**Take-out robot for 900 t injection presses**

**Who needs it and why**
- Moulders running 900 t presses who now lift large mouldings out by hand, with the guard open.
- They need a top-entry Cartesian take-out robot with three servo axes. It takes the moulding from the open mould, turns it flat and sets it down beside the press.

**What it must do**
- Carry 25 kg, tool included.
- Travel and speed at the tool: 3,000 mm across at 1,500 mm/s, 1,140 mm fore and aft at 1,200 mm/s, 1,800 mm down at 2,000 mm/s.
- Reach the mould's centreline and a drop point 2,500 mm to its left.
- Turn the tool 90° between upright and flat.
- Come with a general tool for mouldings up to 5 kg, and accept customers' own tools.
- Run round the clock at one shot a minute.

**Where it fits**
- It stands on the fixed platen on eight M20 threads, at (±72.5, ±310) and (±370, ±80) mm from a centre on the mould's centreline. The platen's mould-side edge is 375 mm ahead of that centre.
- Nothing may rise more than 3,500 mm above the platen.
- Length along the traverse, moving parts included: 5,100 mm at most.
- Mass: 1,600 kg at most.
- Raised and upright, the tool must pass over the platens.

**Supply and safety**
- Three-phase 200 V, 2.7 kW mean; air at 0.49 MPa; press signals to Euromap 67.
- The press must not close on the arm.
- Arm and tool must hold their position if power or air fails.

**Business**
- 120 a year, middle price.
- We are a machine builder with a fabrication and machining shop. Tooling money covers a few simple dies, and fitters should not need to scrape or shim guides.

# The design

**What the arm weighs at full reach**

The load that matters is the arm itself. I estimate 52 kg for the fore-and-aft ("kick") carriage with the lift drive, 32 kg for an upper arm stage, 39 kg for a lower stage with its wrist, and 25 kg of payload. That makes 148 kg, or 1.45 kN, hanging about 1,700 mm ahead of the traverse beam's middle. The kick frame and its carriage add 178 kg, so the traverse moves 326 kg, or 3.2 kN.

**Getting 1,800 mm down under a 3,500 mm ceiling**

A one-piece arm is simplest. Its guide blocks end 1,650 mm above the platen, so with 1,800 mm of stroke and 35 mm of overrun at each end its top would reach 3,520 mm. That is over the limit before any hose is fitted.

A 2:1 telescope needs only 900 mm from each stage. The lower stage is a 100 x 70 mm profile 1,735 mm long, and the upper is 140 x 100 mm and 1,395 mm long. The highest point is now the cable carrier's bow, at 3,128 mm.

A belt round a pulley at each end of the upper stage is clamped to the kick carriage behind and to the lower stage in front, which doubles the travel. If it parts, 64 kg falls up to 935 mm: 64 x 9.81 x 0.935 = 590 J. Two 400 J shock absorbers on a yoke can take that energy, but over their 25 mm stroke it means 590 / 0.025 = 23.6 kN, about five times what the lift's brake holds. The upper stage would be driven down too, so a longer stroke, and the strength of rack, anvils and yoke, must be worked out before release. Anyone below needs more: a spring bolt, released by air, must lock the raised lower stage to the kick carriage.

The upper stage could be driven by a second belt, but that needs its own pulleys and return run. A rack takes 25 mm beside the stage, so I use a rack.

**A beam that sags and twists**

The pedestal stands at one end of the stroke. A beam held only at its neck would overhang 2,655 mm and droop about 4 mm under 3.2 kN. A tapered support, about 115 mm deep at the tip and 375 mm at the neck, carries it out to a last pair of bolts 960 mm short of the carriage's far position. The beam beyond them bends 0.2 mm.

Twist is worse. The three front guide blocks press down with about 5.2 kN each and the rear ones pull up with 12.4 kN together, so the beam takes 28 kN x 125 mm = 3.5 kN·m. An open channel would wind up. I weld a 20 mm deck onto an 8 mm folded channel to make a closed box of 300 x 125 mm. It twists 0.8 mrad over the overhang, about 1.4 mm at the arm.

The pedestal column, 350 x 250 x 10 mm, sees 3.2 kN x 2.855 m = 9.1 kN·m along the beam and 3.5 kN·m across it. The moving load thus stresses its corners by about 12 MPa.

**Two kick beams with the arm between them**

One beam would carry the arm on its flank and roll its rail. Two beams, 380 mm apart, let the arm pass between them. Each is a 120 x 60 x 8 mm hollow section. Over the 1,375 mm beyond the carriage plate, 1.45 kN bends the pair 0.7 mm.

**Motors against loads**

| Axis | Motor and reducer | Motor speed needed | Rated force | What it meets |
|---|---|---|---|---|
| Traverse | 1.5 kW, 10:1, belt | 2,813 rpm | 880 N | 326 kg; 8 m/s² at the 2,600 N peak |
| Kick | 750 W, 10:1, belt | 2,813 rpm | 550 N | 148 kg; 11 m/s² at the 1,650 N peak |
| Lift | 2.5 kW, 15:1, rack | 2,865 rpm | 2,220 N | (32 + 2 x 64) x 9.81 = 1,570 N to hold |

All three motors run to 3,000 rpm. The lift's brake holds 16 N·m x 15 / 0.05 m = 4.8 kN at the rack, three times the load. Without a brake the traverse could coast or be pushed, so its motor has one too. It holds 8 N·m x 10 / 0.05 m = 1.6 kN at the belt, and stops the 326 kg in about ½ x 326 x 1.5² / 1,600 = 0.23 m.

Each axis has a limit switch 5 mm beyond its range and a shock absorber behind that. The traverse brings ½ x 326 x 1.5² + 2,600 x 0.05 = 500 J to an absorber rated 620 J.

**Turning the tool flat**

The tool needs only two positions, and air is on site, so a cylinder replaces a fourth servo. An 80 mm bore pulls with 2,000 N after losses. On a 60 mm crank the lever is 42 mm at the ends of the flip, which gives 84 N·m. That only just balances 25 kg with its centre of mass 340 mm from the pin, which needs 25 x 9.81 x 0.34 = 83 N·m even while the arm stands still. Either the bore must grow, or the distance at which the tool surely turns must be worked out from the cylinder's real losses. The flip uses 85 of the 100 mm stroke, so air still presses the flap onto adjustable stop bolts at both ends. A spring-applied rod lock grips between flips and whenever air is missing. It holds 3 kN, or 126 N·m at the ends of the flip.

The tool hangs on two dowels and four M8 screws, and one coupling joins its lines. Nine 50 mm cups at 70 kPa pull 1,240 N. On the upright tool they hold by friction, about 620 N at a coefficient of 0.5. With so light a load the lift can brake a rise at about 57 m/s², where a 5 kg moulding pulls with 5 x (57 - 10) = 235 N. Cups of 35 mm would hold only 620 x (35 / 50)² = 300 N, which is too close.

**Straight seats without scraping**

At 120 a year, frames are cut, bent and sawn steel, nearly all S235, welded. Welding pulls long parts out of line, so the support, beam and kick frame are stress-relieved first and their long seats machined afterwards, with 4 mm of stock allowed. The first rail of the traverse lies against a machined shoulder and the second is aligned from it.

The two arm stages are 6061-T6 extrusions. About 375 m a year justifies two dies, and raised lands leave metal for milling the seats. Carriage plates, forks and wrist plates are milled aluminium, covers are bent sheet, and the rack and pinion are C45. Rails, reducers, motors, belts, absorbers, pneumatics and switchgear are bought.

**Lines and interlocks**

Three cable carriers in series serve the traverse, the kick and the lift. The head carries valves and ejectors on a field bus, so only one air hose and one bus cable climb to it. Tool hoses bend across the end of the wrist pin and keep their length as it turns.

The press may close only while one safety switch sees the arm raised, or another sees a cam marking the drop side.

**Assembly and service**

Pedestal, support and beam go together first, then rails, traverse drive and carriage, then the kick frame. The telescope is built on a bench and hung complete. Wrist, covers, carriers, control box and tool follow. Jack screws tension the belts, and the two long belts' forks are then clamped. A pump greases the traverse blocks, which the carriage hides; the others have nipples.

**Check against the brief**

- Payload 25 kg: met by the three drives, but missed by the wrist in a hard stop. The wrist turns it only with the centre of mass nearer the pin than 340 mm, and once a stop cuts the air valves, only the rod lock holds the flat tool: at 250 mm, 25 kg may then be accelerated upwards at only 126 / (25 x 0.25) - 9.8 = 10 m/s². The lift can stop a descent at 2 x (5,300 - 1,570) / (32 + 4 x 64) = 26 m/s² and a rise at 2 x (5,300 + 1,570) / (32 + 4 x 64) = 48 m/s², so the wrist needs a rod lock for 25 x 0.34 x (48 - 9.8) / 0.042 = 7,730 N. The crank must be checked for it, and so must the room: only 12 mm are free below the present lock when the tool is flat.
- Travel 3,000, 1,140 and 1,800 mm: met. Speeds: met on motor rpm.
- Drop point: met, 2,855 mm to the left. The mould's centreline lies inside the range.
- 90° turn: met, but not everywhere. In front of the pedestal the tool must stay upright, because its long end would meet the ribs. The swing also dips the lowest cup 10 mm below platen level, so it belongs clear of the platens.
- General tool, 5 kg: to be tested with the 50 mm cups, since the upright tool relies on friction. Heavier mouldings need another tool. Customers' own tools: met, on the two dowels, four M8 screws and one coupling.
- Place on the platen: met, the foot's eight 22 mm holes lie at (±72.5, ±310) and (±370, ±80) mm, and its front edge 750 / 2 = 375 mm ahead of their centre.
- Height: met, 3,128 mm. Length: met, 4,580 mm with the carrier's bow at its far end, and about 5,020 mm when the control box door is also swung fully open.
- Mass: about 1,365 kg, an estimate to be weighed.
- Raised tool over the platens: met, by 30 mm at the lowest cup.
- Mean power 2.7 kW: to be tested.
- Press interlock and Euromap 67 signals: provided, to be tested on a press.
- Holding without power or air: met for the lift and the traverse by their brakes, and for the wrist by the rod lock while the arm stands still; missed for the kick, which has no brake and can coast or be pushed. It needs a motor with a spring-applied brake, which takes more length and 24 V current; the kick motor has only 17 mm to spare before the right kick beam, and its belt can't move left, so it needs a right-angle reducer that stands it upright under a taller hood.
- Tooling: met, with two extrusion dies. Guides without scraping or shims: to be tested on the first build.
- Price: not costed.
- One shot a minute: met, the moves of the drawn cycle add up to 10.6 s.
- Round-the-clock duty: the weak point. Six metres a shot at 7,000 hours a year is about 2,500 km. If plate and beam flex, the outer traverse blocks may take 7.9 kN and last an estimated 3,300 to 6,500 km with every move at full reach and payload. That is 1.3 to 2.6 years, and it stays open: the buyer must say whether blocks may be changed that often, or larger ones are needed. Tests must show the real sharing.

Two more trade-offs stand. At peak kick force the lowered lower stage alone sways at least 3 mm, so the controller must let it settle. If kick and traverse overran together, the lift motor would strike a control box centred on the beam. The box therefore sits 35 mm behind the beam's middle: the motor passes 47.5 mm from its door with the kick fully back, and still 47.5 - 35 = 12.5 mm when both axes overrun. Its backing bars then leave room for only one fan in the near wall, so the other is in the far wall.

**Falling, slipping and coasting parts**

Three needs are still missed, and the model that follows has no remedy for any of them. For the spring bolt, its place, its valve and the switch that lets the lift start only when it is withdrawn have to be worked out; for the stronger rod lock, the crank and the room below it; for the kick's brake, the right-angle reducer and its hood. All three hold up release, and so does the catch for a parted belt, because each guards people near the arm.

design.py (build123d, millimetres) builds the pieces and their assembly, and ends with product, the parts list, where each made piece names the folder of its shop programs. Part 1 of 5:

FILE: design.py
"""Top-entry take-out robot for a 900 t injection moulding press: traverse, kick, 2:1 telescope and pneumatic wrist."""

import math
from collections import defaultdict, namedtuple

from build123d import *


UP, DOWN, RIGHT, LEFT, BACK, FRONT = (0, 0, 1), (0, 0, -1), (1, 0, 0), (-1, 0, 0), (0, 1, 0), (0, -1, 0)
SIDES = (-1, 1)


def grid(dx, dy, x=0, y=0):
    """Four places, dx by dy apart, about x, y."""
    return [(x + i * dx / 2, y + j * dy / 2) for i in SIDES for j in SIDES]


def row(first, pitch, count):
    return [first + k * pitch for k in range(count)]


def strips(apart, width):
    return [(side * apart / 2 - width / 2, side * apart / 2 + width / 2) for side in SIDES]


def datum_seats(gauge, width):
    """Two seats. The first rail or row of blocks lies against its outer shoulder, and the second is aligned from it."""
    first, second = strips(gauge, width + 2 * SEAT_PLAY)
    return [(first[0] + SEAT_PLAY, first[1] + SEAT_PLAY), second]


def polar(radius, degrees):
    return radius * math.cos(math.radians(degrees)), radius * math.sin(math.radians(degrees))


def bolt_circle(d):
    return [polar(d / 2, angle) for angle in row(45, 90, 4)]


# Standard parts
PITCH = {3: 0.5, 4: 0.7, 5: 0.8, 6: 1, 8: 1.25, 10: 1.5, 12: 1.75, 16: 2}
CLEAR = {3: 3.2, 4: 4.5, 5: 5.5, 6: 6.6, 8: 9, 10: 11, 12: 13.5, 16: 17.5, 20: 22}
COUNTERBORE = {4: 8.5, 5: 9.5, 6: 11, 8: 14, 10: 17.5}
CAP_HEAD = {3: (5.5, 2.5), 4: (7, 3), 5: (8.5, 4), 6: (10, 5), 8: (13, 6), 10: (16, 8), 12: (18, 10), 16: (24, 14)}  # ISO 4762: across, key
BUTTON_HEAD = {4: (7.6, 2.2, 2.5), 5: (9.5, 2.75, 3), 6: (10.5, 3.3, 4)}  # ISO 7380: across, high, key
NUT = {6: (10, 5.2), 8: (13, 6.8), 10: (16, 8.4), 20: (26, 5), 22: (28, 5), 25: (30, 6), 33: (41, 8)}  # across flats, high
NYLON_COLLAR = {6: (9.4, 7), 8: (12.2, 9.2)}  # ISO 7040: across, and the whole height
CLINCH_D, CLINCH_HOLE = 7.9, 5.4  # self-clinching nut M4
GLAND_THREAD, BIG_GLAND_THREAD, PANEL_THREAD, FINE_PITCH, PANEL_PLAY = 20, 25, 22, 1.5, 0.5
BARB, SET_SCREW_L, NECK_L, CONTACT_DEPTH = 0.5, 8, 10, 70
Bearing = namedtuple("Bearing", "name bore outside width ring seat")  # seats to N7
B6002, B6005, B6204 = Bearing("6002", 15, 32, 9, 20.4, 31.98), Bearing("6005", 25, 47, 12, 32, 46.98), Bearing("6204", 20, 47, 14, 28.6, 46.98)
SHEET, BRACKET, PLATE, LEAD_IN = 2, 4, 15, 0.5
GRIND = 0.5  # ground off the pedestal's bolted faces after welding
WELD_STOCK = 4  # machined off the long seats after welding and stress relief
TOOLING_HOLE = 8.5  # holds a weldment on the mill, and vents it in the furnace
PROFILE_STOCK, BLOCK_SEAT, SEAT_PLAY = 2, 3, 2  # depths of the seats in extrusions and in carriage plates
DOWEL_D, DOWEL_L, DOWEL_DEPTH, DOWEL_TIGHT, DOWEL_FREE = 6, 20, 12, 5.97, 6.02  # ISO 2338, and its two reamed holes
BUSH_HOLE, BUSH_L = 11, 8  # for a switch's cable

# Axes: where they stand, and their ranges from there
CARRIAGE_X, ARM_Y = -2615, -1330
TRAVERSE_RANGE, KICK_RANGE, STAGE_STROKE, FLIP = (-240, 2760), (-370, 770), 900, 90
TRIP, OVERRUN = 5, 10  # from the end of a range to its limit switch and to its shock absorber
TRAVERSE_OVERRUN = 30  # the traverse's absorbers stand further out, with their steel caps clear of the switches

Absorber = namedtuple("Absorber", "thread body stroke reach rod cap joules")
A33, A25 = Absorber(33, 108, 50, 81, 10, 25, 620), Absorber(25, 110, 25, 35, 8, 16, 400)
STOP_T, STOP_SETBACK, ABSORBER_CAP = 25, 15, 10

# Pedestal
SLAB = 30 - GRIND
FOOT = (860, 750)
ANCHORS = grid(145, 620) + grid(740, 160)  # M20 into the fixed platen
COLUMN, COLUMN_WALL, COLUMN_H = (350, 250), 10, 530
NECK_FLANGE = (440, 340)
NECK_BOLTS = grid(140, 290) + grid(384, 290)
RIB_FOOT, RIB_TOP, RIB_TOE = 235, 40, 20
RIB_X = (-145, 0, 145)

# Tapered support: heights from the top of its foot
SUPPORT_Z = 3 * SLAB + COLUMN_H
SUPPORT_W, SUPPORT_H, SUPPORT_WALL, SUPPORT_BEND = 190, 510, 10, 15
SUPPORT_TIP, SUPPORT_TAIL, NECK = -1945, 340, 200
BELLY = [(SUPPORT_TIP, SUPPORT_H), (SUPPORT_TIP, 395), (-NECK, 135), (-NECK, 0)]
HEEL = [(NECK, 0), (NECK, 215), (SUPPORT_TAIL, 325), (SUPPORT_TAIL, SUPPORT_H)]
LIFTING_HOLE, LIFTING_HOLE_D = (-445, 315), 40
GUSSET, GUSSET_X = (70, 180), 150
TOP_FLANGE, TOP_FLANGE_X = (2330, 270, 20 - WELD_STOCK), -795
BEAM_BOLT_X, BEAM_BOLT_Y = row(-1100, 220, 11), 115
PAD = (40, 35 - WELD_STOCK)
PAD_SEATS = strips(2 * BEAM_BOLT_Y, PAD[0] + 4)

# Traverse beam: a folded channel, welded under a deck that is thick enough for rail seats and threads
BEAM_X0, BEAM_X1, BEAM_W, BEAM_H = -3320, 595, 300, 125
BEAM_WALL, BEAM_BEND, DECK = 8, 10, 20
DECK_SEAM = -975  # the deck is butt-welded over the support from two lengths that suit the mill's table
DECK_TOOLING_X = row(-3000, 450, 8)
BEAM_Z = SUPPORT_Z + SUPPORT_H + TOP_FLANGE[2] + PAD[1]
DECK_Z = BEAM_Z + BEAM_H
RAIL_Z = DECK_Z - WELD_STOCK
CHANNEL = [(-BEAM_W / 2, BEAM_H - DECK), (-BEAM_W / 2, 0), (BEAM_W / 2, 0), (BEAM_W / 2, BEAM_H - DECK)]
DRIVE_NOTCH, DRIVE_SILL, IDLER_NOTCH = 145, 35, (220, 110)
END_FLANGE = (320, 445)
BOX_BOLT_Y, BOX_BOLT_Z, FRAME_EARTH_Z = (-70, 70), (-410, -290, -170), -350  # below the deck
BOX_BOLTS = [(y, z) for y in BOX_BOLT_Y for z in BOX_BOLT_Z]
BEAM_CAP = [(20, BEAM_W / 2 + SHEET), (-28, BEAM_W / 2 + SHEET), (-28, -BEAM_W / 2 - SHEET), (20, -BEAM_W / 2 - SHEET)]
BEAM_CAP_SCREWS = (25, 100)

# Profile rails and blocks to the HG series' sizes
Guide = namedtuple("Guide", "size width height pitch bolt sink screw length block block_w block_l top across along depth")
G35 = Guide(35, 34, 29, 80, 8, 12, 30, 3640, "HGL35HA", 70, 138, 48, 50, 72, 12)
G25 = Guide(25, 23, 22, 60, 6, 9, 25, 1560, "HGH25CA", 48, 84, 40, 35, 35, 8)
G20 = Guide(20, 20, 17.5, 60, 5, 8.5, 16, 1300, "HGH20CA", 44, 77, 30, 32, 36, 6)
RAIL_END, GUIDE_PLAY, END_CAP, NIPPLE_D, NIPPLE_L, NIPPLE_DROP = 20, 0.03, 13, 6, 6, 9
TRAVERSE_RAIL_X, TRAVERSE_GAUGE, TRAVERSE_BLOCK_X = -3195, 250, (-150, 0, 150)
RAIL_SEATS, TRAVERSE_SEATS = datum_seats(TRAVERSE_GAUGE, G35.width), datum_seats(TRAVERSE_GAUGE, G35.block_w)

# Belts, HTD 8M: pulley, belt, idler, fork and clamp
Belt = namedtuple("Belt", "teeth radius width bearing ear fork_h fork_base clamp_w clamp_t bolt bolts_apart")
TRAVERSE_BELT = Belt(40, 50, 60, B6204, 12, 34, 50, 88, 12, 6, 74)
KICK_BELT = Belt(32, 40, 40, B6002, 9, 28, 50, 64, 12, 6, 50)
ARM_BELT = Belt(48, 60, 20, B6002, 10, 28, 20, 32, 8, 4, 25)
BELT_PITCH, BELT_BACK, GROOVE_W, GROOVE_DEPTH = 8, 2, 5, 3.5
CLAMP_L, CLAMP_TEETH, CLAMP_SPACER, CLAMP_BOLTS = 132, 16, 16, (-56, 0, 56)  # eight teeth for each end of a belt
CLOSING_BOLTS, CLOSING_GROOVE = (-28, 28), 14  # these close a clamp on its belt before the carriage goes on
RIM_W, RIM_H, RIM_PLAY = 2, 4, 1
WHEEL_EXTRA = 2 * (RIM_W + RIM_PLAY)
IDLER_SPACER, END_PLAY, BEARING_LIP = 3, 0.1, 3
FORK_ROOM, FORK_NOSE, TAKE_UP, JACK_L, JACK_THREAD, ARM_JACKS = 8, 10, 18, 55, 41, 20
FORK_SEAT, FORK_SEAT_T, FORK_SCREWS = 50, 8, [(18, -11), (18, 11)]  # once the belt is tight, two screws clamp the fork under its slotted seat
MILL_R = 6.5  # inside corners of milled outlines
TRAVERSE_BELT_Y, TRAVERSE_DRIVE_X, KICK_BELT_X, KICK_DRIVE_Y = 40, 525, -124, 210

# Reducers, with output shafts to order, and servomotors
Drive = namedtuple("Drive", "ratio body length pilot circle bolt shaft key collar wheel height plate foot flange motor_l motor_pilot motor_circle motor_shaft motor_shaft_l")
TRAVERSE_DRIVE = Drive(10, 120, 105, 90, 108, 8, 32, 10, 24, TRAVERSE_BELT.width + WHEEL_EXTRA, 90, PLATE, 8, 130, 190, 110, 145, 22, 55)
KICK_DRIVE = Drive(10, 90, 95, 68, 80, 6, 22, 6, 24, KICK_BELT.width + WHEEL_EXTRA, 111, PLATE, 8, 80, 125, 70, 90, 19, 40)
LIFT_DRIVE = Drive(15, 120, 110, 90, 108, 8, 32, 10, 6, 60, 74, 30, 10, 130, 190, 110, 145, 22, 55)
KEY_H, PILOT_H, ADAPTER, MOTOR_FLANGE, ENCODER_L, SOCKET_H = 3, 4, 28, 12, 30, 22
CARRIER_Z, SUN_L, MOTOR_KEY, CASE_THREAD, RUNNING_PLAY = (-42, -15), 8, 6, 18, 0.05
MOTOR_PLATE_RIM = 8
MODULE, PINION_TEETH, RACK_TEETH, RACK, BACKLASH = 2.5, 40, 127, 25, 0.1
RACK_PITCH, PINION_R = math.pi * MODULE, MODULE * PINION_TEETH / 2
RACK_SCREWS, RACK_DOWELS, RACK_SCREW_H = row(50, 100, 10), (100, 900), 9
PINION_HUB = 52  # its long key bears 95 MPa at peak force

# Traverse carriage and kick frame
CARRIAGE_Z, CARRIAGE_T, CARRIAGE_Y0, CARRIAGE_Y1 = RAIL_Z + G35.top - BLOCK_SEAT, 25, -325, 280
CARRIAGE_TOP, CARRIAGE_NOTCH = CARRIAGE_Z + CARRIAGE_T, (110, -240)  # the notch clears the arm's braces
KICK_PAD, KICK_PAD_SEAT = (35, 10), 10 - WELD_STOCK  # flats welded on the beams, under the rails and over the carriage
KICK_Z = CARRIAGE_TOP + KICK_PAD_SEAT
KICK_BEAM, KICK_GAUGE, KICK_Y0, KICK_Y1 = (60, 120), 380, -1900, 265
KICK_WALL, KICK_CORNER = 8, 12
KICK_W, KICK_INSIDE, KICK_TOP = KICK_GAUGE + KICK_BEAM[0], KICK_GAUGE - KICK_BEAM[0], KICK_Z + KICK_BEAM[1]
KICK_ROOT_SCREWS = (-305, -280, -255, -180, 180, 212, 244)  # before and behind the beam
KICK_RAIL_Y, KICK_RAIL_Z, TIE_H = -1758, KICK_TOP + KICK_PAD_SEAT, 119
FRONT_TIE_H = 140
NOSE_Y, NOSE_H, NOSE_DEPTH, NOSE_BEND = -1940, 160, 100, 12
NOSE_FLANGE = 75
NOSE = [(NOSE_FLANGE, NOSE_H - SHEET), (0, NOSE_H - SHEET), (0, -SHEET), (NOSE_FLANGE, -SHEET)]
NOSE_SCREWS, NOSE_MIDDLE, NOSE_CHEEK_SCREWS, NOSE_BEVEL = (52, 67), NOSE_H / 2 - SHEET, [(75, -24), (75, 24)], 8
APRON, APRON_W = [(-235, 0), (-200, 0), (-200, -222), (-160, -222)][::-1], 410
APRON_SCREWS = [(x, -222) for x in (-140, 30, 140)]
HOOD_Y, HOOD_L, HOOD_H, HOOD_SCREWS = 110, 170, 130, (20, 120)
HOOD = [(-205, 0), (-170, 0), (-170, HOOD_H), (170, HOOD_H), (170, 0), (205, 0)]
PUMP_AT, PUMP_SCREWS = (-30, -140), grid(84, 70)
GREASE_HOLES = [(x, y) for x in (-88, 62, 88) for y in (-TRAVERSE_GAUGE / 2, TRAVERSE_GAUGE / 2)]  # over the blocks' top ports

# Stops and switches
SWITCH, SWITCH_T, SWITCH_TAIL, SWITCH_EYE, SWITCH_GAP, SWITCH_SCREWS = (43, 30), 12, 8, 22, 4, [(0, -9), (0, 9)]
SWITCH_REACH = SWITCH[0] - SWITCH_TAIL + SWITCH_GAP  # from its screws to a dog that passes its end
DOG, DOG_L, DOG_SCREWS = 25, 70, (-20, 20)
STRIKER_Y, STRIKER_Z, STRIKER_SCREWS = -58, CARRIAGE_Z - DOG / 2, row(-135, 90, 4)
TRAVERSE_STOP, KICK_STOP, KICK_STOP_H = (56, 56), (48, 186), 162
DECK_BUSH_Y, KICK_BUSH_Y, KICK_BUSH_H = -10, (30, 50), 36
KICK_DOG_AT = (150, 100)
MOULD_ZONE, ZONE_EYE, ZONE_LEAD_HOLE = 1100, (120, -27), (120, 18)  # the cam marks where the arm may go down with the mould shut
ZONE_CAM_X = (CARRIAGE_X + TRAVERSE_RANGE[0] + ZONE_EYE[0] - TRAVERSE_OVERRUN - A33.stroke, ZONE_EYE[0] - MOULD_ZONE)
ARM_UP_Y, ARM_UP_DROP = -8, 10  # the arm counts as up until the tool has sunk so far; upright, it then still clears the platens

# Kick carriage: y from the arm's axis
SADDLE_Z, SADDLE_T, SADDLE_Y0, SADDLE_Y1 = KICK_RAIL_Z + G25.top - BLOCK_SEAT, 50, -25, 330
SADDLE_MIDDLE, SADDLE_TOP = SADDLE_Z + SADDLE_T / 2, SADDLE_Z + SADDLE_T
SADDLE_GAP, KICK_BLOCK_Y, KICK_CLAMP_Y, SADDLE_LEAD_HOLE = (-93, 105), (20, 285), 150, (-70, 235)
KICK_SEATS = datum_seats(KICK_GAUGE, G25.block_w)
ARM_PLATE_W, ARM_PLATE_T, ARM_PLATE_Z0, ARM_PLATE_Z1, ARM_PLATE_SCREWS = 128, 20, 1325, 1645, (-54, 54)
BRACE_X, BRACE_T, BRACE_DEPTH, BRACE_FACE_SCREWS, BRACE_TOP_SCREWS = 39, 20, 120, (-55, -118), (25, 95)
HOLDER, LIFT_STOP_Y = (40, 25), 22  # the lift's two absorbers stand behind the arm plate

# Telescope: two extrusions, with lands from which the seats are milled
LOWER, LOWER_FRONT, LOWER_Z0, LOWER_Z1 = (100, 70), -40, 755, 2490
UPPER, UPPER_Z0, UPPER_Z1 = (140, 100), 1220, 2615
STAGE_WALL, ARM_GAUGE, YOKE_RIB, YOKE_RIB_Y = 8, 78, (8, 18), 5
UPPER_WALL, UPPER_SIDE, UPPER_RIB, RACK_WALL, FRONT_LAND, REAR_LAND, RACK_SHOULDER = 7, 5, (16, 7), (10, 30), 19, 27, 8
LOWER_SEAT = LOWER_FRONT + LOWER[1]
LOWER_BACK, UPPER_FRONT = LOWER_SEAT + PROFILE_STOCK, LOWER_SEAT + G20.top
UPPER_Y, UPPER_BACK = UPPER_FRONT + UPPER[1] / 2, UPPER_FRONT + UPPER[1]
ARM_PLATE_Y = UPPER_BACK + G20.top
ARM_PLATE_BACK = ARM_PLATE_Y + ARM_PLATE_T
LOWER_RAIL_Z, UPPER_RAIL_Z, FRONT_BLOCK_Z, REAR_BLOCK_Z = 1185, 1286, (1265, 1510), (1360, 1612)
FRONT_CLAMP_Z, REAR_CLAMP_Z, PULLEY_SLOT = 2368, 1468, (30, 175)
PINION_Z = SADDLE_TOP + LIFT_DRIVE.height
RACK_Z = PINION_Z - 6 * RACK_PITCH
CAP_W, CAP_T, CAP_SCREWS, CAP_TONGUE = 136, 20, grid(ARM_GAUGE, UPPER[1] - UPPER_WALL - UPPER_RIB[1]), 18
LIFT_SWITCH_Z, FLAG_W, FLAG_RISE = 1450, 34, (ARM_PLATE_W - UPPER[0]) / 2 + SWITCH_T + SWITCH_GAP
FLAG = [(-7, 0), (10, 0), (10 + FLAG_RISE, FLAG_RISE), (50, FLAG_RISE)]  # cranked over the face of the lift's switch, which looks away from the stage
HOSE_HOLE, HOSE_Y, TOOL_HOSE_Z, WRIST_HOSE_Z = 25, -18, (1080, 1130), 1090
YOKE_W, YOKE_T, YOKE_WINDOW, CATCH = 163, 20, (60, 44), (64, 19)
ANVIL, ANVIL_H, ANVIL_X, ANVIL_TOP, ANVIL_SCREWS = (18, 50), 140, 61, 1464, row(-16, -36, 4)
COVER_FRONT, COVER_X, COVER_CHAMFER, COVER_BACK, COVER_L = LOWER_FRONT - SHEET, 76, 18, 90, 1045
COVER = [(-COVER_X, COVER_BACK), (-COVER_X, COVER_FRONT + COVER_CHAMFER), (COVER_CHAMFER - COVER_X, COVER_FRONT),
         (COVER_X - COVER_CHAMFER, COVER_FRONT), (COVER_X, COVER_FRONT + COVER_CHAMFER), (COVER_X, COVER_BACK)]
COVER_STRIP, COVER_SCREWS = (44, 870), [(x, z) for x in (-12, 12) for z in row(45, 260, 4)]
GREASE_PORT = 14  # in the cover's sides, before the blocks' nipples when the arm is up

# Head, on the lower stage: heights from its chin
HEAD_Z, HEAD_W, HEAD_FRONT, HEAD_H = 2095, 170, -120, 475
HEAD = [(LOWER_SEAT, HEAD_H), (-20, HEAD_H), (HEAD_FRONT, 395), (HEAD_FRONT, 76), (COVER_FRONT - SHEET, 0)]
HEAD_BACK = [(-10, 0), (-10, 155), (COVER_BACK, 285), (COVER_BACK, HEAD_H)]
HEAD_INSIDE = HEAD_W - 2 * SHEET
HATCH, HATCH_Z, HATCH_WINDOW, HATCH_SCREWS = (140, 166), 304, (104, 140), grid(124, 146)
DISPLAY, DISPLAYS = 30, grid(64, 62, 0, 160)
GAUGE_D, GAUGE_X, INSTRUMENT_DEPTH = 36, 24, 24
HEAD_VENTS, HEAD_WINDOW = [(-20, z) for z in row(325, 28, 4)], (-45, 262)
VALVE_PLATE, VALVE_PLATE_Z = (HEAD_INSIDE, 230, 10), 290
VALVE_PLATE_SCREWS, HEAD_SCREWS = grid(60, 188, 0, -6), (-80, 10)
MANIFOLD, MANIFOLD_Z, EJECTORS, EJECTORS_Z = (110, 60, 55), 45, (110, 40, 45), -45
HEAD_INLET, GROMMET_HOLE = (-48, 10), 28
HOSE_LOOP, HOSE_LOOP_H, HOSE_LOOP_HOLE = [(46, -7), (-20, -7)], 155, 15

# Wrist: outlines about its pin
PIVOT_Y, PIVOT_Z, CRANK_R, CRANK_PIN, CRANK_TIP = 40, 685, 60, 20, 57
CRANK = polar(CRANK_R, -FLIP / 2)
CHEEK = [(-80, 185, 5), (-80, 20, 30), (-34, -38, 25), (38, -38, 35), (38, 30, 30), (-8, 80, 20), (-8, 185, 5)]
CHEEK_SCREWS, CHEEK_DOWELS = grid(26, 65, YOKE_RIB_Y - 13 - PIVOT_Y, 132), [(-52, 84), (-52, 177)]
FLAP_REACH, FLAP_T, WRIST_SPACER, FLAP_BELLY, FLAP_SCREWS = 100, 20, 2, -35, (-20, 35)
WRIST_STOP_X, WRIST_STOP_Z, WRIST_STOP_OUT = (-37, 37), 770, FLAP_REACH - PIVOT_Y + LOWER_FRONT  # two stop bolts at each end square the tool
STOP_BOLT_L, STOP_BOLT_HEAD, STOP_BOLT_PAD = 20, 5.5, 6
CRANK_HORN = PIVOT_Y - LOWER_BACK - WRIST_STOP_OUT
FLAP = [(-FLAP_REACH, 55), (-FLAP_REACH, FLAP_BELLY), (9, FLAP_BELLY, 8), (CRANK_TIP - 15, -CRANK_TIP - 15, 12), (CRANK_TIP + 25, 25 - CRANK_TIP, 12), (96, -26, 4),
        (96, CRANK_HORN, 2), (60, CRANK_HORN, 10), (20, 28, 25), (-55, 55, 20)]
FLAP_X = LOWER[0] / 2 - WRIST_SPACER - FLAP_T / 2
CLEVIS_Y, CLEVIS_Z, CLEVIS_FOOT, CLEVIS_SCREWS = 95, 1130, (96, 12, 44), grid(76, 28) + [(-38, 0), (38, 0)]
CYLINDER_BORE, CYLINDER_D, CYLINDER_STROKE, CYLINDER_TOP, CYLINDER_CAP, PISTON, ROD_D, EYE_W = 80, 89, 100, -45, 39, 30, 25, 28
CYLINDER_ENDS, ROD_LOCK = (CYLINDER_TOP - 2 * CYLINDER_CAP - PISTON - CYLINDER_STROKE, CYLINDER_TOP), (70, 80)
SPARE_STROKE = CYLINDER_STROKE / 2 + CRANK[1]  # at each end, so that the air presses the flap on its stops
CYLINDER_PORTS = [(-62, 0, CYLINDER_ENDS[0] + 20), (-62, 0, CYLINDER_TOP - 20), (-52, 0, CYLINDER_ENDS[0] - 20)]
REEDS = [(0, 52, CYLINDER_ENDS[0] + CYLINDER_CAP + 22), (0, 52, CYLINDER_TOP - CYLINDER_CAP - 22)]
EYE_Y, EYE_Z = PIVOT_Y + CRANK[0], PIVOT_Z + CRANK[1]
CYLINDER_REACH = math.hypot(CLEVIS_Y - EYE_Y, CLEVIS_Z - EYE_Z)
TOOL_PLATE, TOOL_Z = 144, 710
TOOL_PLATE_SCREWS = [(side * FLAP_X, PIVOT_Z + z - TOOL_Z) for side in SIDES for z in FLAP_SCREWS]
TOOL_FACE = PIVOT_Y - FLAP_REACH - PLATE
# A tool hangs on two dowels while its four screws go in, and one coupling joins all its lines
TOOL_BASE, TOOL_BASE_T, TOOL_SCREWS, TOOL_DOWELS = 154, 12, grid(40, 116), [(0, -45), (0, 45)]
TOOL_COUPLING, TOOL_COUPLING_Z = (40, 70, 50), 950
WRIST_BOW_R, WRIST_BOW_OUT = 50, 12  # the tool's hoses bend across the end of the wrist pin, and so keep their length
WRIST_BOW_Y, WRIST_BOW_Z = PIVOT_Y + WRIST_BOW_OUT, PIVOT_Z - WRIST_BOW_OUT

# Tool frame
BAR, BAR_WALL, BAR_PLUG = 30, 3, 8
SLEEVE_D, SLEEVE_WALL, SLEEVE_HOLE = 10, 1.5, 10.2  # each bolt through a bar clamps a sleeve
SPINE_X, SPINE_TOP, SPINE_FOOT = 62, 1200, {-1: 130, 1: 73}
TOOL_BOLT_Z = (TOOL_Z - SPINE_X, TOOL_Z + SPINE_X)
POST_X, POST_CUP_Z, CROSS_Z, CROSS_L = 182, 940, (610, 1105), (560, 400)
CUP_REACH, LONG_CUP_REACH, CUP_ARM_W, CUP_ARM_T, CUP_D, STEM_L = 38, 62, 22, 6, 50, 45  # nine cups pull with 1,240 N at 70 kPa, for mouldings to 5 kg
LONG_CUP = (-SPINE_X, 415, 180)  # bar, height, angle of the arm
CUPS = [(-SPINE_X, 240, 180), (-SPINE_X, 205, -35), (-SPINE_X, 150, 225), (SPINE_X, 93, 265),
        (SPINE_X, 235, 5), (SPINE_X, 325, 20), (-POST_X, POST_CUP_Z, 0), (POST_X, POST_CUP_Z, 180)]
GRIPPER, GRIPPER_Z, GRIPPER_SCREWS, JAW_STROKE, JAW_L = (64, 40, 30), (285, 420), (-12, 12), 20, 75
STEM_TAIL, SPLITTER, SPLITTER_SCREW = 30, (80, 30, 24), 20

# Cable carriers and their trays
Carrier = namedtuple("Carrier", "width height radius pitch fixed moving sections section")
KICK_CARRIER_H = 36
KICK_BOW_R = (SADDLE_TOP - KICK_Z - SHEET - KICK_CARRIER_H) / 2
TRAVERSE_CARRIER, LIFT_CARRIER = Carrier(100, 45, 125, 60, 30, 10, 5, 7), Carrier(80, 36, 145, 45, 27, 8, 5, 7)
KICK_CARRIER = Carrier(80, KICK_CARRIER_H, KICK_BOW_R, 45, 16, 11, 4, 5)
LINK_WALL, LINK_BAR, LINK_GAP, LINK_PLAY, END_SCREWS = 6, 3, 4, 0.2, (-20, 20)
TRAVERSE_BOW_X, KICK_BOW_Y, LIFT_BOW_Z, LIFT_CARRIER_X = -3210, -1610, 2965, HEAD_INLET[0]
TRAY_X0, TRAY_L, TRAY_Y, TRAY_Z = -3290, 1950, 225, 965
TRAY = [(-58, 50), (-58, 0), (58, 0), (58, 50)]
HANGER_X, HANGER_W, HANGER_T, HANGER_SCREWS, TRAY_SCREWS = row(-3180, 555, 4), 24, 8, (40, 80), (-25, 25)
HANGER, HANGER_BEND = [(140, 0), (HANGER_T, 0), (HANGER_T, 310)], 12
KICK_TRAY_X, KICK_TRAY_Y0, KICK_TRAY_L = -312, -1780, 1800
KICK_TRAY = [(-56, 45), (-56, 0), (56, 0), (56, 45)]
TRAY_BAR_Y, TRAY_BAR, TRAY_BAR_SCREWS = (-1735, -410), (205, 26, 8), (-9, 9)
TRAY_FOOT_T, TRAY_FOOT_Y, TRAY_FOOT_W, TRAY_FOOT_SCREWS = 6, -30, 110, [(-30, 45), (30, 45)]
TRAY_FOOT = [(-TRAY_FOOT_T, 70), (-TRAY_FOOT_T, 0), (-200, 0)]
JUNCTION, JUNCTION_X = (40, 70, 60), -395
DRAG_W = 70
DRAG_DROP = CARRIAGE_Z - (TRAY_Z + SHEET + TRAVERSE_CARRIER.height + 2 * TRAVERSE_CARRIER.radius)
DRAG = [(-45, -DRAG_DROP), (50, -DRAG_DROP), (50, -BRACKET), (95, -BRACKET)]
SHELF, SHELF_Y, SHELF_SKIRT_Y, SHELF_SCREWS = [(-356, -50), (-356, 0), (-165, 0)], (100, 210), -230, [(-190, y) for y in (115, 155, 195)]
BOW_GUIDE, BOW_GUIDE_Y, BOW_GUIDE_Z, BOW_GUIDE_SCREWS = [(-44, 0), (0, 0), (0, 40)], -1806, (55, 190), [(25, 70), (25, 98)]
MAST_BACK, MAST_H = LOWER_BACK + 2 * LIFT_CARRIER.radius, 1330
HORN_SCREWS, HORN_FOOT = [(0, LOWER_Z1 - 13), (0, LOWER_Z1 - 38)], (30, 50)
MAST = [(-42, -42), (-42, 0), (42, 0), (42, -42)]
MAST_FOOT, MAST_FOOT_Y, MAST_SCREWS = (136, 64, 6), 298, grid(116, 40)
DUCT, DUCT_X0, DUCT_L, DUCT_Z, DUCT_SCREWS, DUCT_SCREW_H = [(0, 95), (0, 0), (68, 0), (68, 62)], -1100, 1350, 985, row(75, 400, 4), 82
AIR_UNIT, AIR_UNIT_AT, AIR_SWITCH_H = (110, 150, 60), (0, 220), 34

# Control box: places from the middle of its underside
BOX_W, BOX_D, BOX_H, BOX_Y, BOX_Z = 460, 550, 1020, 35, 835  # far enough back for the lift motor to pass the door when kick and traverse overrun
BOX_X = BEAM_X1 + PLATE + BOX_W / 2
LID, DOOR_DEPTH, RETURN, DOOR_GAP = 3, 30, 25, 2
LIP, GASKET_W, GASKET_T = 21.5, 14, 9  # the narrow lip squeezes the foam by 28%
BACKING_BAR, BACKING_BAR_Z = (50, 12), (35, 975)
WALL_H, JAMB = BOX_H - 2 * LID, DOOR_DEPTH - BOX_D / 2
NEAR_WALL = [(-BOX_W / 2, BOX_D / 2), (-BOX_W / 2, JAMB), (RETURN - BOX_W / 2, JAMB), (RETURN - BOX_W / 2, JAMB - LIP)]
FAR_WALL = [(BOX_W / 2 - RETURN, JAMB - LIP), (BOX_W / 2 - RETURN, JAMB), (BOX_W / 2, JAMB), (BOX_W / 2, BOX_D / 2), (SHEET - BOX_W / 2, BOX_D / 2)]
SILL = [(JAMB - LIP, RETURN - BOX_H / 2), (JAMB, RETURN - BOX_H / 2), (JAMB, LID - BOX_H / 2)]
DOOR = [(-BOX_W / 2, JAMB - DOOR_GAP), (-BOX_W / 2, -BOX_D / 2), (BOX_W / 2, -BOX_D / 2), (BOX_W / 2, JAMB - DOOR_GAP)]
FAN, FAN_HOLE, FAN_DEPTH, FAN_Y, FAN_Z = 150, 125, 40, {-1: 180, 1: -100}, 712  # one in the near wall and one in the far wall
LOCK_X, LOCK_Z, HINGE_Z, HINGE_R, HINGE_LEAF, HINGE_SCREWS = -150, (88, 785), (95, 925), 8, 15, (-16, 16)
LOCK_SQUARE, LOCK_GRIP, LOCK_SPINDLE, CAM_W = 8, DOOR_DEPTH + SHEET, 35.5, 40
LAMP_AT, LAMP_D, LAMP_H = (185, -215), 56, 335
FLOOR_GLANDS, PRESS_GLAND = [(-150, -200), (-108, -156)], (-108, -200)
BOX_EARTH, DOOR_EARTH = (-30, -170), (160, 110)
GLAND_Y, GLAND_Z = (195, 235), {"traverse": 580, "kick": 146, "lift": 110, "signal": 74, "switch": 38}
EAR, EAR_T = 7, 4  # mounting ears of bought units
RESISTOR, RESISTOR_AT, RESISTOR_GLAND_Z = (110, 320, 90), (100, 470), 210  # outside on the rear wall
RESISTOR_FEET = (80, RESISTOR[1] + 2 * EAR)
RESISTOR_SCREWS = grid(*RESISTOR_FEET, *RESISTOR_AT)
MAIN_SWITCH_AT, STOP_BUTTON_AT = (-150, 300), (-150, 180)
PANEL, BOSS_D, BOSS_H, PANEL_SCREWS = (396, 740, 4), 25, 15, grid(360, 710)
PANEL_Y, PANEL_Z = BOX_D / 2 - SHEET - BOSS_H - PANEL[2], 630
BOARD, BOARD_AT, BOARD_SCREWS, STANDOFF = (200, 100, 1.6), (95, 44), grid(190, 90) + [(0, -31), (-45, 45), (55, 45)], 12
# Both brakes, and the robot's ten contacts of Euromap 67: A3, A6, A7 and B2 to B8
SIGNALS = ("brake", "mould free", "mould close", "full opening", "robot mode", "ejector back", "ejector forward", "core 1 in", "core 1 out", "core 2 in", "core 2 out")
RELAYS = {name: (x, -42) for name, x in zip(SIGNALS, row(-67.5, 15, len(SIGNALS)))}  # their terminals
BOARD_PLUGS = {"supply": (-80, 42), "inputs": (5, 42), **RELAYS}
STANDOFF_D, EARTH_AT = 4.2, (120, -345)
AMPLIFIER, SMALL_AMPLIFIER, CONTACTOR = (90, 170, 170), (70, 170, 150), (45, 80, 90)
GEAR = {  # on the panel: width, height, depth and place
    "Traverse amplifier": (AMPLIFIER, (-125, -210)), "Kick amplifier": (SMALL_AMPLIFIER, (-25, -210)), "Lift amplifier": (AMPLIFIER, (75, -210)),
    "Terminal block": ((44, 170, 90), (165, -210)), "Motion controller": ((60, 150, 120), (-125, 44)), "Power supply": ((60, 125, 115), (-45, 44)),
    "Mould area relay": ((24, 100, 110), (-150, 235)), "Safety relay": ((45, 100, 110), (-103, 235)), "Second contactor": (CONTACTOR, (-45, 235)),
    "First contactor": (CONTACTOR, (10, 235)), "Line filter": ((55, 150, 80), (78, 235)), "Circuit breaker": ((54, 85, 75), (150, 235)),
}
PLUG_AT, PLUG_H = [(540, -205), (620, -120), (640, -30)], 110
COUPLING_AT, COUPLING_H = (-480, 0), 60


# ---------------------------------------------------------------- shared sketches and features

def outline(corners, plane=Plane.XY):
    """A closed sketch through corners (x, y) or (x, y, radius)."""
    if sum(a[0] * b[1] - a[1] * b[0] for a, b in zip(corners, corners[1:] + corners[:1])) < 0:
        corners = corners[::-1]
    with BuildSketch(plane) as sketch:
        Polygon(*[corner[:2] for corner in corners], align=None)
        for x, y, radius in (corner for corner in corners if len(corner) > 2):
            fillet(sketch.vertices().sort_by_distance((x, y, 0))[0], radius)
    return sketch.sketch


def sheet_faces(path, thickness, radius):
    """The corners of both faces of a folded sheet whose metal lies left of path."""
    points = [Vector(*p) for p in path]
    normals = [Vector(UP).cross(b - a).normalized() for a, b in zip(points, points[1:])]
    near, far = [], []
    for p, a, b in zip(points, normals[:1] + normals, normals + normals[-1:]):
        q, turn = p + (a + b) * (thickness / (1 + a.dot(b))), a.cross(b).Z
        bent = abs(turn) > 1e-6
        near.append((p.X, p.Y, radius + thickness * (turn > 0)) if bent else (p.X, p.Y))
        far.append((q.X, q.Y, radius + thickness * (turn < 0)) if bent else (q.X, q.Y))
    return near, far


def folded(path, thickness=SHEET, radius=None):
    """The section of a folded sheet; the inside radius is one thickness unless given."""
    near, far = sheet_faces(path, thickness, radius or thickness)
    return outline(near + far[::-1])


def rectangle(width, height, radius=0, places=((0, 0),), plane=Plane.XY):
    with BuildSketch(plane) as sketch:
        with Locations(*places):
            RectangleRounded(width, height, radius) if radius else Rectangle(width, height)
    return sketch.sketch


def tube_section(width, height, wall, radius=0):
    with BuildSketch() as sketch:
        add(rectangle(width, height, radius))
        add(rectangle(width - 2 * wall, height - 2 * wall, max(radius - wall, 0)), mode=Mode.SUBTRACT)
    return sketch.sketch


def at(origin, z=UP, x=None):
    """A place with its z axis, and its x axis where that matters."""
    return Plane(origin, x_dir=x or (BACK if abs(z[0]) > 0.9 else RIGHT if z[0] == 0 else UP), z_dir=z).location


def level(places, z):
    return [(x, y, z) for x, y in places]


def block(xs, ys, zs, mode=Mode.ADD):
    with Locations((sum(xs) / 2, sum(ys) / 2, sum(zs) / 2)):
        Box(abs(xs[1] - xs[0]), abs(ys[1] - ys[0]), abs(zs[1] - zs[0]), mode=mode)


def about(size):
    return -size / 2, size / 2


def barrel(d, start, end, origins=((0, 0, 0),), axis=UP, mode=Mode.ADD):
    with Locations(*[at(origin, axis) * Pos(0, 0, (start + end) / 2) for origin in origins]):
        Cylinder(d / 2, abs(end - start), mode=mode)


def hexagon(flats, start, end, mode=Mode.ADD):
    with BuildSketch(Plane.XY.offset(start)) as sketch:
        RegularPolygon(flats / 2, 6, major_radius=False)
    extrude(sketch.sketch, end - start, mode=mode)


def holes(d, mouths, depth, face=UP):
    """Holes from a face that looks the given way."""
    with Locations(*[at(mouth, face) for mouth in mouths]):
        Hole(d / 2, depth)


def sunk_holes(size, mouths, depth, sink):
    with Locations(*mouths):
        CounterBoreHole(CLEAR[size] / 2, COUNTERBORE[size] / 2, sink, depth)


def lead_in(piece, d):
    """Chamfers the upper mouth of a bore."""
    chamfer(piece.edges().filter_by(GeomType.CIRCLE).filter_by(lambda edge: abs(edge.radius - d / 2) < 0.01).sort_by(Axis.Z)[-1], LEAD_IN)


def blind_holes(wall, mouths, face):
    """wall: (radius, z) from the mouth inward; the drill's point follows."""
    radius, end = wall[-1]
    tool = revolve(outline([(0, 0), *wall, (0, end - 0.6 * radius)], Plane.XZ), Axis.Z, mode=Mode.PRIVATE)
    with Locations(*[at(mouth, face) for mouth in mouths]):
        add(tool, mode=Mode.SUBTRACT)


def blind_threads(size, mouths, depth, face=UP):
    """Tapped holes whose drill runs three pitches further."""
    core = round(size - PITCH[size], 1) / 2
    blind_holes([(size / 2, 0), (size / 2, -depth), (core, -depth), (core, -depth - 3 * PITCH[size])], mouths, face)


def blind_dowel_holes(d, mouths, face=UP):
    blind_holes([(d / 2, 0), (d / 2, -DOWEL_DEPTH - 2)], mouths, face)


def mill_seats(seats, y, way):
    """Takes a stage's land off down to y, over each ((x, x), (z, z))."""
    for xs, zs in seats:
        seat = rectangle(abs(xs[1] - xs[0]), zs[1] - zs[0], MILL_R, [(sum(xs) / 2, sum(zs) / 2)], Plane.XZ.offset(-y))
        extrude(seat, PROFILE_STOCK, dir=way, mode=Mode.SUBTRACT)


def rail_holes(guide, start=0):
    gaps = (guide.length - 2 * RAIL_END) // guide.pitch
    return row(start + (guide.length - gaps * guide.pitch) / 2, guide.pitch, gaps + 1)


def clamp_holes(belt, along=CLAMP_BOLTS):
    return [(x, y) for x in along for y in about(belt.bolts_apart)]


def crosswise(places, x=0, y=0):
    """The same pattern turned a quarter, about x, y."""
    return [(x + b, y + a) for a, b in places]


def foot_holes(drive):
    return [k * drive.body / 3 for k in (-1.25, -0.5, 0.5, 1.25)]


def dowels_between(screws):
    """A dowel in the middle of each outer pair of a motor plate's screws."""
    return [((a[0] + b[0]) / 2, (a[1] + b[1]) / 2) for a, b in (screws[:2], screws[2:])]


def ears(size, x=0, y=0):
    return [(x, y + side * (size[1] / 2 + EAR)) for side in SIDES]


def fork_gap(belt):
    return belt.width + WHEEL_EXTRA + 2 * IDLER_SPACER


def idler_reach(belt):
    """From the wall that the jack screws bear on to the idler's axle."""
    return TAKE_UP + belt.fork_base + FORK_ROOM + belt.radius


def jacks(belt):
    """The long belts' jack screws stand wide apart, to set the tracking."""
    return about(ARM_JACKS if belt is ARM_BELT else fork_gap(belt))


def drive_offset(drive):
    """From a reducer's face to the middle of its wheel."""
    return drive.collar + drive.wheel / 2


def nipple_z(guide, side):
    """From the middle of an arm block to its grease nipple; the left blocks are turned round."""
    return -side * (guide.block_l - END_CAP) / 2


def both_sides(right):
    return right + [(-x, *rest) for x, *rest in right[::-1]]


def lower_bore():
    """A rib in each side wall takes the yoke's screw."""
    x, (front, back) = LOWER[0] / 2 - STAGE_WALL, (YOKE_RIB_Y + y for y in about(YOKE_RIB[1]))
    return both_sides([(x, LOWER_FRONT + STAGE_WALL), (x, front), (x - YOKE_RIB[0], front), (x - YOKE_RIB[0], back), (x, back), (x, LOWER_SEAT - STAGE_WALL)])


def upper_rim():
    """As extruded, with lands for the blocks in front, the rails behind and the rack on the right."""
    x, y, rack = UPPER[0] / 2, UPPER[1] / 2, UPPER[1] / 2 - RACK - RACK_SHOULDER
    land = y + PROFILE_STOCK
    rim = both_sides([(FRONT_LAND, -y), (FRONT_LAND, -land), (x, -land), (x, land), (REAR_LAND, land), (REAR_LAND, y)])
    return rim[:3] + [(x, rack), (x + PROFILE_STOCK, rack), (x + PROFILE_STOCK, land)] + rim[4:]


def upper_bore():
    """Four ribs take the screws of rails and caps; the side walls are thicker where rack and flags are screwed on."""
    x, y, (inner, outer) = UPPER[0] / 2 - UPPER_SIDE, UPPER[1] / 2 - UPPER_WALL, strips(ARM_GAUGE, UPPER_RIB[0])[1]
    rib = [(outer, y), (outer, y - UPPER_RIB[1]), (inner, y - UPPER_RIB[1]), (inner, y)]
    thick, start = UPPER[0] / 2 - RACK_WALL[0], UPPER[1] / 2 - RACK_WALL[1]
    return both_sides([(u, -v) for u, v in rib[::-1]] + [(x, -y), (x, start), (thick, start), (thick, y)] + rib)


def end_link(carrier, links):
    """From a carrier's bow to the screws of its end link."""
    return (links - 0.5) * carrier.pitch


def section_start(carrier, k):
    """From a carrier's bow to a section of its moving run."""
    return k / (carrier.sections - 1) * (carrier.moving - 1 - carrier.section) * carrier.pitch


# Places that follow from the sizes
TRAVERSE_BLOCKS = [(x, y) for x in TRAVERSE_BLOCK_X for y in about(TRAVERSE_GAUGE)]
TRAVERSE_BLOCK_SCREWS = [p for x, y in TRAVERSE_BLOCKS for p in grid(G35.along, G35.across, x, y)]
TRAVERSE_CLAMP_SCREWS = [(x, y + TRAVERSE_BELT_Y) for x, y in clamp_holes(TRAVERSE_BELT)]
TRAVERSE_ENDS = [(CARRIAGE_X + end + side * KICK_W / 2, side) for end, side in zip(TRAVERSE_RANGE, SIDES)]
TRAVERSE_SWITCHES = [(x + side * TRIP, STRIKER_Y + SWITCH_EYE) for x, side in TRAVERSE_ENDS]
ZONE_SWITCH = (ZONE_EYE[0], ZONE_EYE[1] + SWITCH_EYE)
TRAVERSE_DRIVE_Y = TRAVERSE_BELT_Y + drive_offset(TRAVERSE_DRIVE)
TRAVERSE_DRIVE_SCREWS = [(TRAVERSE_DRIVE_X + x, TRAVERSE_DRIVE_Y - PLATE / 2) for x in foot_holes(TRAVERSE_DRIVE)]
KICK_X = [side * KICK_GAUGE / 2 for side in SIDES]
KICK_BLOCKS = [(x, y) for x in KICK_X for y in KICK_BLOCK_Y]
KICK_BLOCK_SCREWS = [p for x, y in KICK_BLOCKS for p in grid(G25.across, G25.along, x, y)]
KICK_CLAMP_SCREWS = crosswise(clamp_holes(KICK_BELT), KICK_BELT_X, KICK_CLAMP_Y)
KICK_ENDS = [(ARM_Y + end + edge, side) for end, edge, side in zip(KICK_RANGE, (SADDLE_Y0, SADDLE_Y1), SIDES)]
KICK_SWITCH_Y = tuple(ARM_Y + end + KICK_DOG_AT[1] + side * (DOG_L / 2 + TRIP) for end, side in zip(KICK_RANGE, SIDES))
KICK_SWITCH_H, KICK_AXLE_H = SADDLE_Z - DOG - SWITCH_REACH - KICK_Z, KICK_DRIVE.height - KICK_PAD_SEAT
KICK_ROOT = [(x, y) for x in KICK_X for y in KICK_ROOT_SCREWS]
KICK_DRIVE_X, LIFT_DRIVE_X = KICK_BELT_X + drive_offset(KICK_DRIVE), UPPER[0] / 2 + 2 + LIFT_DRIVE.wheel + LIFT_DRIVE.collar
PINION_Y = UPPER_BACK - MODULE + PINION_R
KICK_DRIVE_SCREWS = [(KICK_DRIVE_X - PLATE / 2, KICK_DRIVE_Y + y) for y in foot_holes(KICK_DRIVE)]
LIFT_DRIVE_SCREWS = [(LIFT_DRIVE_X - LIFT_DRIVE.plate / 2, PINION_Y + y) for y in foot_holes(LIFT_DRIVE)]
KICK_DOG_SCREWS = [(KICK_DOG_AT[0], KICK_DOG_AT[1] + y) for y in DOG_SCREWS]
ARM_UP_SWITCH, ARM_DOG_Z = (COVER_X + DOG + SWITCH_REACH, ARM_UP_Y), SADDLE_TOP + SWITCH_T / 2 + ARM_UP_DROP - DOG_L / 2
BRACE_H, BRACE_SCREWS = SADDLE_Z - ARM_PLATE_Z0, [(side * BRACE_X, ARM_PLATE_BACK + y) for side in SIDES for y in BRACE_TOP_SCREWS]
ARM_PLATE_HOLES = [(x, SADDLE_MIDDLE) for x in ARM_PLATE_SCREWS] + [(side * BRACE_X, SADDLE_Z + z) for side in SIDES for z in BRACE_FACE_SCREWS]
LIFT_STOP, LIFT_TIPS = (0, ARM_PLATE_BACK + LIFT_STOP_Y), (UPPER_Z0 + OVERRUN, UPPER_Z1 - STAGE_STROKE - OVERRUN)
ARM_RAIL_X = [side * ARM_GAUGE / 2 for side in SIDES]
RAIL_TONGUE, BLOCK_TONGUE = about(ARM_GAUGE - G20.width), ((G20.block_w - ARM_GAUGE) / 2, ARM_BELT.clamp_w / 2)
FRONT_BLOCK_SCREWS = [p for x in ARM_RAIL_X for z in FRONT_BLOCK_Z for p in grid(G20.across, G20.along, x, z)]
REAR_BLOCK_SCREWS = [p for x in ARM_RAIL_X for z in REAR_BLOCK_Z for p in grid(G20.across, G20.along, x, z)]
FRONT_CLAMP_SCREWS, REAR_CLAMP_SCREWS = (crosswise(clamp_holes(ARM_BELT), 0, z) for z in (FRONT_CLAMP_Z, REAR_CLAMP_Z))
LOWER_L, UPPER_L, RUN_OUT = LOWER_Z1 - LOWER_Z0, UPPER_Z1 - UPPER_Z0, 2 * MILL_R
LOWER_SECTION = [both_sides([(LOWER[0] / 2, LOWER_FRONT), (LOWER[0] / 2, LOWER_BACK)]), lower_bore()]
UPPER_SECTION = [upper_rim(), upper_bore()]
LOWER_RAIL_SEATS = [((edge, side * (LOWER[0] / 2 + RUN_OUT)), (LOWER_RAIL_Z - LOWER_Z0 - RUN_OUT, LOWER_L + RUN_OUT)) for edge, side in zip(RAIL_TONGUE, SIDES)]
UPPER_RAIL_SEATS = [((side * (REAR_LAND - SEAT_PLAY), side * (ARM_GAUGE + G20.width) / 2), (-RUN_OUT, UPPER_L + RUN_OUT)) for side in SIDES]
FRONT_BLOCK_SEATS = [((side * (FRONT_LAND - MILL_R - 1), max(seat, key=abs)), tuple(z - UPPER_Z0 + end for end in about(G20.block_l + RUN_OUT + SEAT_PLAY)))
                     for side, seat in zip(SIDES, datum_seats(ARM_GAUGE, G20.block_w)) for z in FRONT_BLOCK_Z]
FLAG_Y, FLAG_Z = UPPER_BACK - 20, (LIFT_SWITCH_Z - TRIP - FLAG_W / 2, LIFT_SWITCH_Z + STAGE_STROKE + TRIP + FLAG_W / 2)
YOKE_SCREWS = [(side * (LOWER[0] - STAGE_WALL - YOKE_RIB[0]) / 2, YOKE_RIB_Y) for side in SIDES]
CATCH_Z, RACK_SCREW_Y = ANVIL_TOP + STAGE_STROKE + OVERRUN, UPPER_BACK - RACK + RACK_SCREW_H
CATCHES, ANVIL_HOLES = [(side * CATCH[0], CATCH[1]) for side in SIDES], [(side * ANVIL_X, ANVIL_TOP + z) for side in SIDES for z in ANVIL_SCREWS]
PUMP_HOLES = [(PUMP_AT[0] + x, PUMP_AT[1] + y) for x, y in PUMP_SCREWS]
MAST_HOLES = [(LIFT_CARRIER_X + x, MAST_FOOT_Y + y) for x, y in MAST_SCREWS]
DRAG_HOLES = [(DRAG[-1][0] - 14, TRAY_Y + y) for y in END_SCREWS]
BAR_ENDS = {"Left tool spine": (SPINE_FOOT[-1] - TOOL_Z, SPINE_TOP - TOOL_Z), "Right tool spine": (SPINE_FOOT[1] - TOOL_Z, SPINE_TOP - TOOL_Z),
            "Lower cross bar": about(CROSS_L[0]), "Upper cross bar": about(CROSS_L[1]), "Tool post": (-BAR / 2, CROSS_Z[1] - CROSS_Z[0] + BAR / 2)}
BAR_BOLTS = {**{f"{hand} tool spine": [z - TOOL_Z for z in (*CROSS_Z, *TOOL_BOLT_Z, *(z for x, z, _ in [LONG_CUP, *CUPS] if x == side * SPINE_X))] for hand, side in (("Left", -1), ("Right", 1))},
             "Lower cross bar": [side * x for side in SIDES for x in (SPLITTER_SCREW, SPINE_X, POST_X)],
             "Upper cross bar": [side * x for side in SIDES for x in (SPINE_X, POST_X)], "Tool post": [z - CROSS_Z[0] for z in (*CROSS_Z, POST_CUP_Z)]}
GRIPPER_BOLTS = [z + s - TOOL_Z for z in GRIPPER_Z for s in GRIPPER_SCREWS]
CHIN = (Vector(0, *HEAD[3]) + Vector(0, *HEAD[4])) / 2
GAUGES, CHIN_WAY = [(side * GAUGE_X, CHIN.Y, CHIN.Z) for side in SIDES], (0, -1, -1)


# ---------------------------------------------------------------- pedestal, support and beam

def make_pedestal_foot():
    with BuildPart() as piece:
        extrude(rectangle(*FOOT, 20), SLAB)
        holes(CLEAR[20], level(ANCHORS, SLAB), SLAB)
    return piece.part


def make_pedestal_column():
    with BuildPart() as piece:
        extrude(tube_section(*COLUMN, COLUMN_WALL, 2 * COLUMN_WALL), COLUMN_H)
    return piece.part


def make_pedestal_head():
    with BuildPart() as piece:
        extrude(rectangle(*NECK_FLANGE, 10), SLAB)
        holes(16, level(NECK_BOLTS, SLAB), SLAB)
        holes(CLEAR[16], [(0, 0, SLAB)], SLAB)  # vent
    return piece.part


def make_pedestal_rib():
    with BuildPart() as piece:
        extrude(outline([(0, 0), (RIB_FOOT, 0), (RIB_FOOT, RIB_TOE), (RIB_TOP, COLUMN_H), (0, COLUMN_H)]), PLATE / 2, both=True)
    return piece.part


def make_support_foot():
    with BuildPart() as piece:
        extrude(rectangle(*NECK_FLANGE, 10), SLAB)
        holes(CLEAR[16], level(NECK_BOLTS, SLAB), SLAB)
    return piece.part

def make_support_front():
    edge = [corner for path in (BELLY, HEEL) for corner in sheet_faces(path, SUPPORT_WALL, SUPPORT_BEND)[0]]
    with BuildPart() as piece:
        extrude(outline(edge), SUPPORT_WALL)
        holes(LIFTING_HOLE_D, [(*LIFTING_HOLE, 0)], SUPPORT_WALL, DOWN)
    return piece.part


def make_support_back():
    duct = [(DUCT_X0 + x, DUCT_Z + DUCT_SCREW_H - SUPPORT_Z) for x in DUCT_SCREWS]
    with BuildPart() as piece:
        add(make_support_front())
        holes(5, level(duct, 0), SUPPORT_WALL, DOWN)
        holes(4, level(ears(AIR_UNIT, *AIR_UNIT_AT), 0), SUPPORT_WALL, DOWN)
    return piece.part


def make_support_belly():
    with BuildPart() as piece:
        extrude(folded(BELLY, SUPPORT_WALL, SUPPORT_BEND), SUPPORT_W / 2 - SUPPORT_WALL, both=True)
    return piece.part


def make_support_heel():
    with BuildPart() as piece:
        extrude(folded(HEEL, SUPPORT_WALL, SUPPORT_BEND), SUPPORT_W / 2 - SUPPORT_WALL, both=True)
    return piece.part


def make_support_gusset():
    with BuildPart() as piece:
        extrude(outline([(0, 0), (GUSSET[0], 0), (GUSSET[0], 12), (8, GUSSET[1]), (0, GUSSET[1])]), SUPPORT_WALL / 2, both=True)
    return piece.part


def make_support_flange():
    length, width, thickness = TOP_FLANGE
    with BuildPart() as piece:
        extrude(rectangle(length, width, 5), thickness + WELD_STOCK)
        for seat in PAD_SEATS:
            block(about(length), seat, (thickness, thickness + WELD_STOCK), Mode.SUBTRACT)
        holes(CLEAR[12], [(x, side * BEAM_BOLT_Y, thickness) for x in BEAM_BOLT_X for side in SIDES], thickness)
        holes(TOOLING_HOLE, [(x, 0, 0) for x in BEAM_BOLT_X[::2]], thickness + WELD_STOCK, DOWN)
    return piece.part


def make_beam_pad():
    with BuildPart() as piece:
        extrude(rectangle(*PAD), TOP_FLANGE[0] / 2, both=True)
        holes(12, [(0, -PAD[1] / 2, z) for z in BEAM_BOLT_X], PAD[1], FRONT)
    return piece.part


def make_beam_channel():
    with BuildPart() as piece:
        extrude(folded(CHANNEL, BEAM_WALL, BEAM_BEND), BEAM_X1 - BEAM_X0)
        block((0, BEAM_W), (DRIVE_SILL, BEAM_H), (BEAM_X1 - BEAM_X0 - DRIVE_NOTCH, BEAM_X1 - BEAM_X0), Mode.SUBTRACT)
        holes(8, [(BEAM_W / 2, y, x - BEAM_X0) for x in HANGER_X for y in HANGER_SCREWS], BEAM_WALL, RIGHT)
        holes(CLEAR[8], [(y, 0, x - BEAM_X0) for x, y in TRAVERSE_DRIVE_SCREWS], BEAM_WALL, FRONT)
        holes(DOWEL_FREE, [(y, 0, x - BEAM_X0) for x, y in dowels_between(TRAVERSE_DRIVE_SCREWS)], BEAM_WALL, FRONT)
    return piece.part


def deck(ends):
    half, (notch_l, notch_w), drive_x = BEAM_W / 2, IDLER_NOTCH, BEAM_X1 - DRIVE_NOTCH
    near, far, floor = TRAVERSE_BELT_Y - notch_w / 2, TRAVERSE_BELT_Y + notch_w / 2, DECK - WELD_STOCK
    with BuildPart() as piece:
        extrude(outline([(BEAM_X0, -half), (BEAM_X1, -half), (BEAM_X1, -15), (drive_x, -15, 10), (drive_x, half), (BEAM_X0, half),
                         (BEAM_X0, far), (BEAM_X0 + notch_l, far, 10), (BEAM_X0 + notch_l, near, 10), (BEAM_X0, near)]), DECK)
        for seat in RAIL_SEATS:
            block((BEAM_X0, BEAM_X1), seat, (floor, DECK), Mode.SUBTRACT)
        holes(G35.bolt, [(x, side * TRAVERSE_GAUGE / 2, floor) for x in rail_holes(G35, TRAVERSE_RAIL_X) for side in SIDES], floor)
        holes(4, [(*p, DECK) for place in TRAVERSE_SWITCHES for p in crosswise(SWITCH_SCREWS, *place)], DECK)
        holes(BUSH_HOLE, [(x, DECK_BUSH_Y, DECK) for x, _ in TRAVERSE_SWITCHES], DECK)
        holes(TOOLING_HOLE, [(x, TRAVERSE_BELT_Y, DECK) for x in DECK_TOOLING_X], DECK)
        block(ends, about(BEAM_W), (0, DECK), Mode.INTERSECT)
    return piece.part


def make_beam_deck():
    return deck((BEAM_X0, DECK_SEAM))


def make_drive_deck():
    return deck((DECK_SEAM, BEAM_X1))


def stop_plate(size, axis_h, absorber):
    with BuildPart() as piece:
        extrude(rectangle(*size, places=[(0, size[1] / 2 - axis_h)]), STOP_T)
        holes(absorber.thread, [(0, 0, STOP_T)], STOP_T)
    return piece.part


def make_traverse_stop():
    return stop_plate(TRAVERSE_STOP, STRIKER_Z - DECK_Z, A33)


def make_kick_stop():
    return stop_plate(KICK_STOP, KICK_STOP_H, A25)


def make_zone_cam():
    with BuildPart() as piece:
        extrude(rectangle(DOG, DOG), ZONE_CAM_X[1] - ZONE_CAM_X[0])
    return piece.part


def make_fork_seat():
    with BuildPart() as piece:
        with BuildSketch():
            Rectangle(FORK_SEAT, FORK_SEAT, align=(Align.MIN, Align.CENTER))
            with Locations(*[(x + TAKE_UP / 2, y) for x, y in FORK_SCREWS]):
                SlotCenterToCenter(TAKE_UP, CLEAR[8], mode=Mode.SUBTRACT)
        extrude(amount=FORK_SEAT_T)
    return piece.part


def make_beam_bulkhead():
    jack_h = BEAM_WALL + TRAVERSE_DRIVE.height
    with BuildPart() as piece:
        extrude(rectangle(BEAM_W, BEAM_H, places=[(0, BEAM_H / 2)]), PLATE)
        holes(CLEAR[8], [(TRAVERSE_BELT_Y + x, jack_h, PLATE) for x in jacks(TRAVERSE_BELT)], PLATE)
        for side in SIDES:
            blind_threads(5, [(side * BEAM_W / 2, y, PLATE / 2) for y in BEAM_CAP_SCREWS], 10, (side, 0, 0))
    return piece.part


def make_beam_end_flange():
    with BuildPart() as piece:
        extrude(rectangle(*END_FLANGE, 5, [(0, -END_FLANGE[1] / 2)]), PLATE)
        holes(10, level(BOX_BOLTS, PLATE), PLATE)
    return piece.part
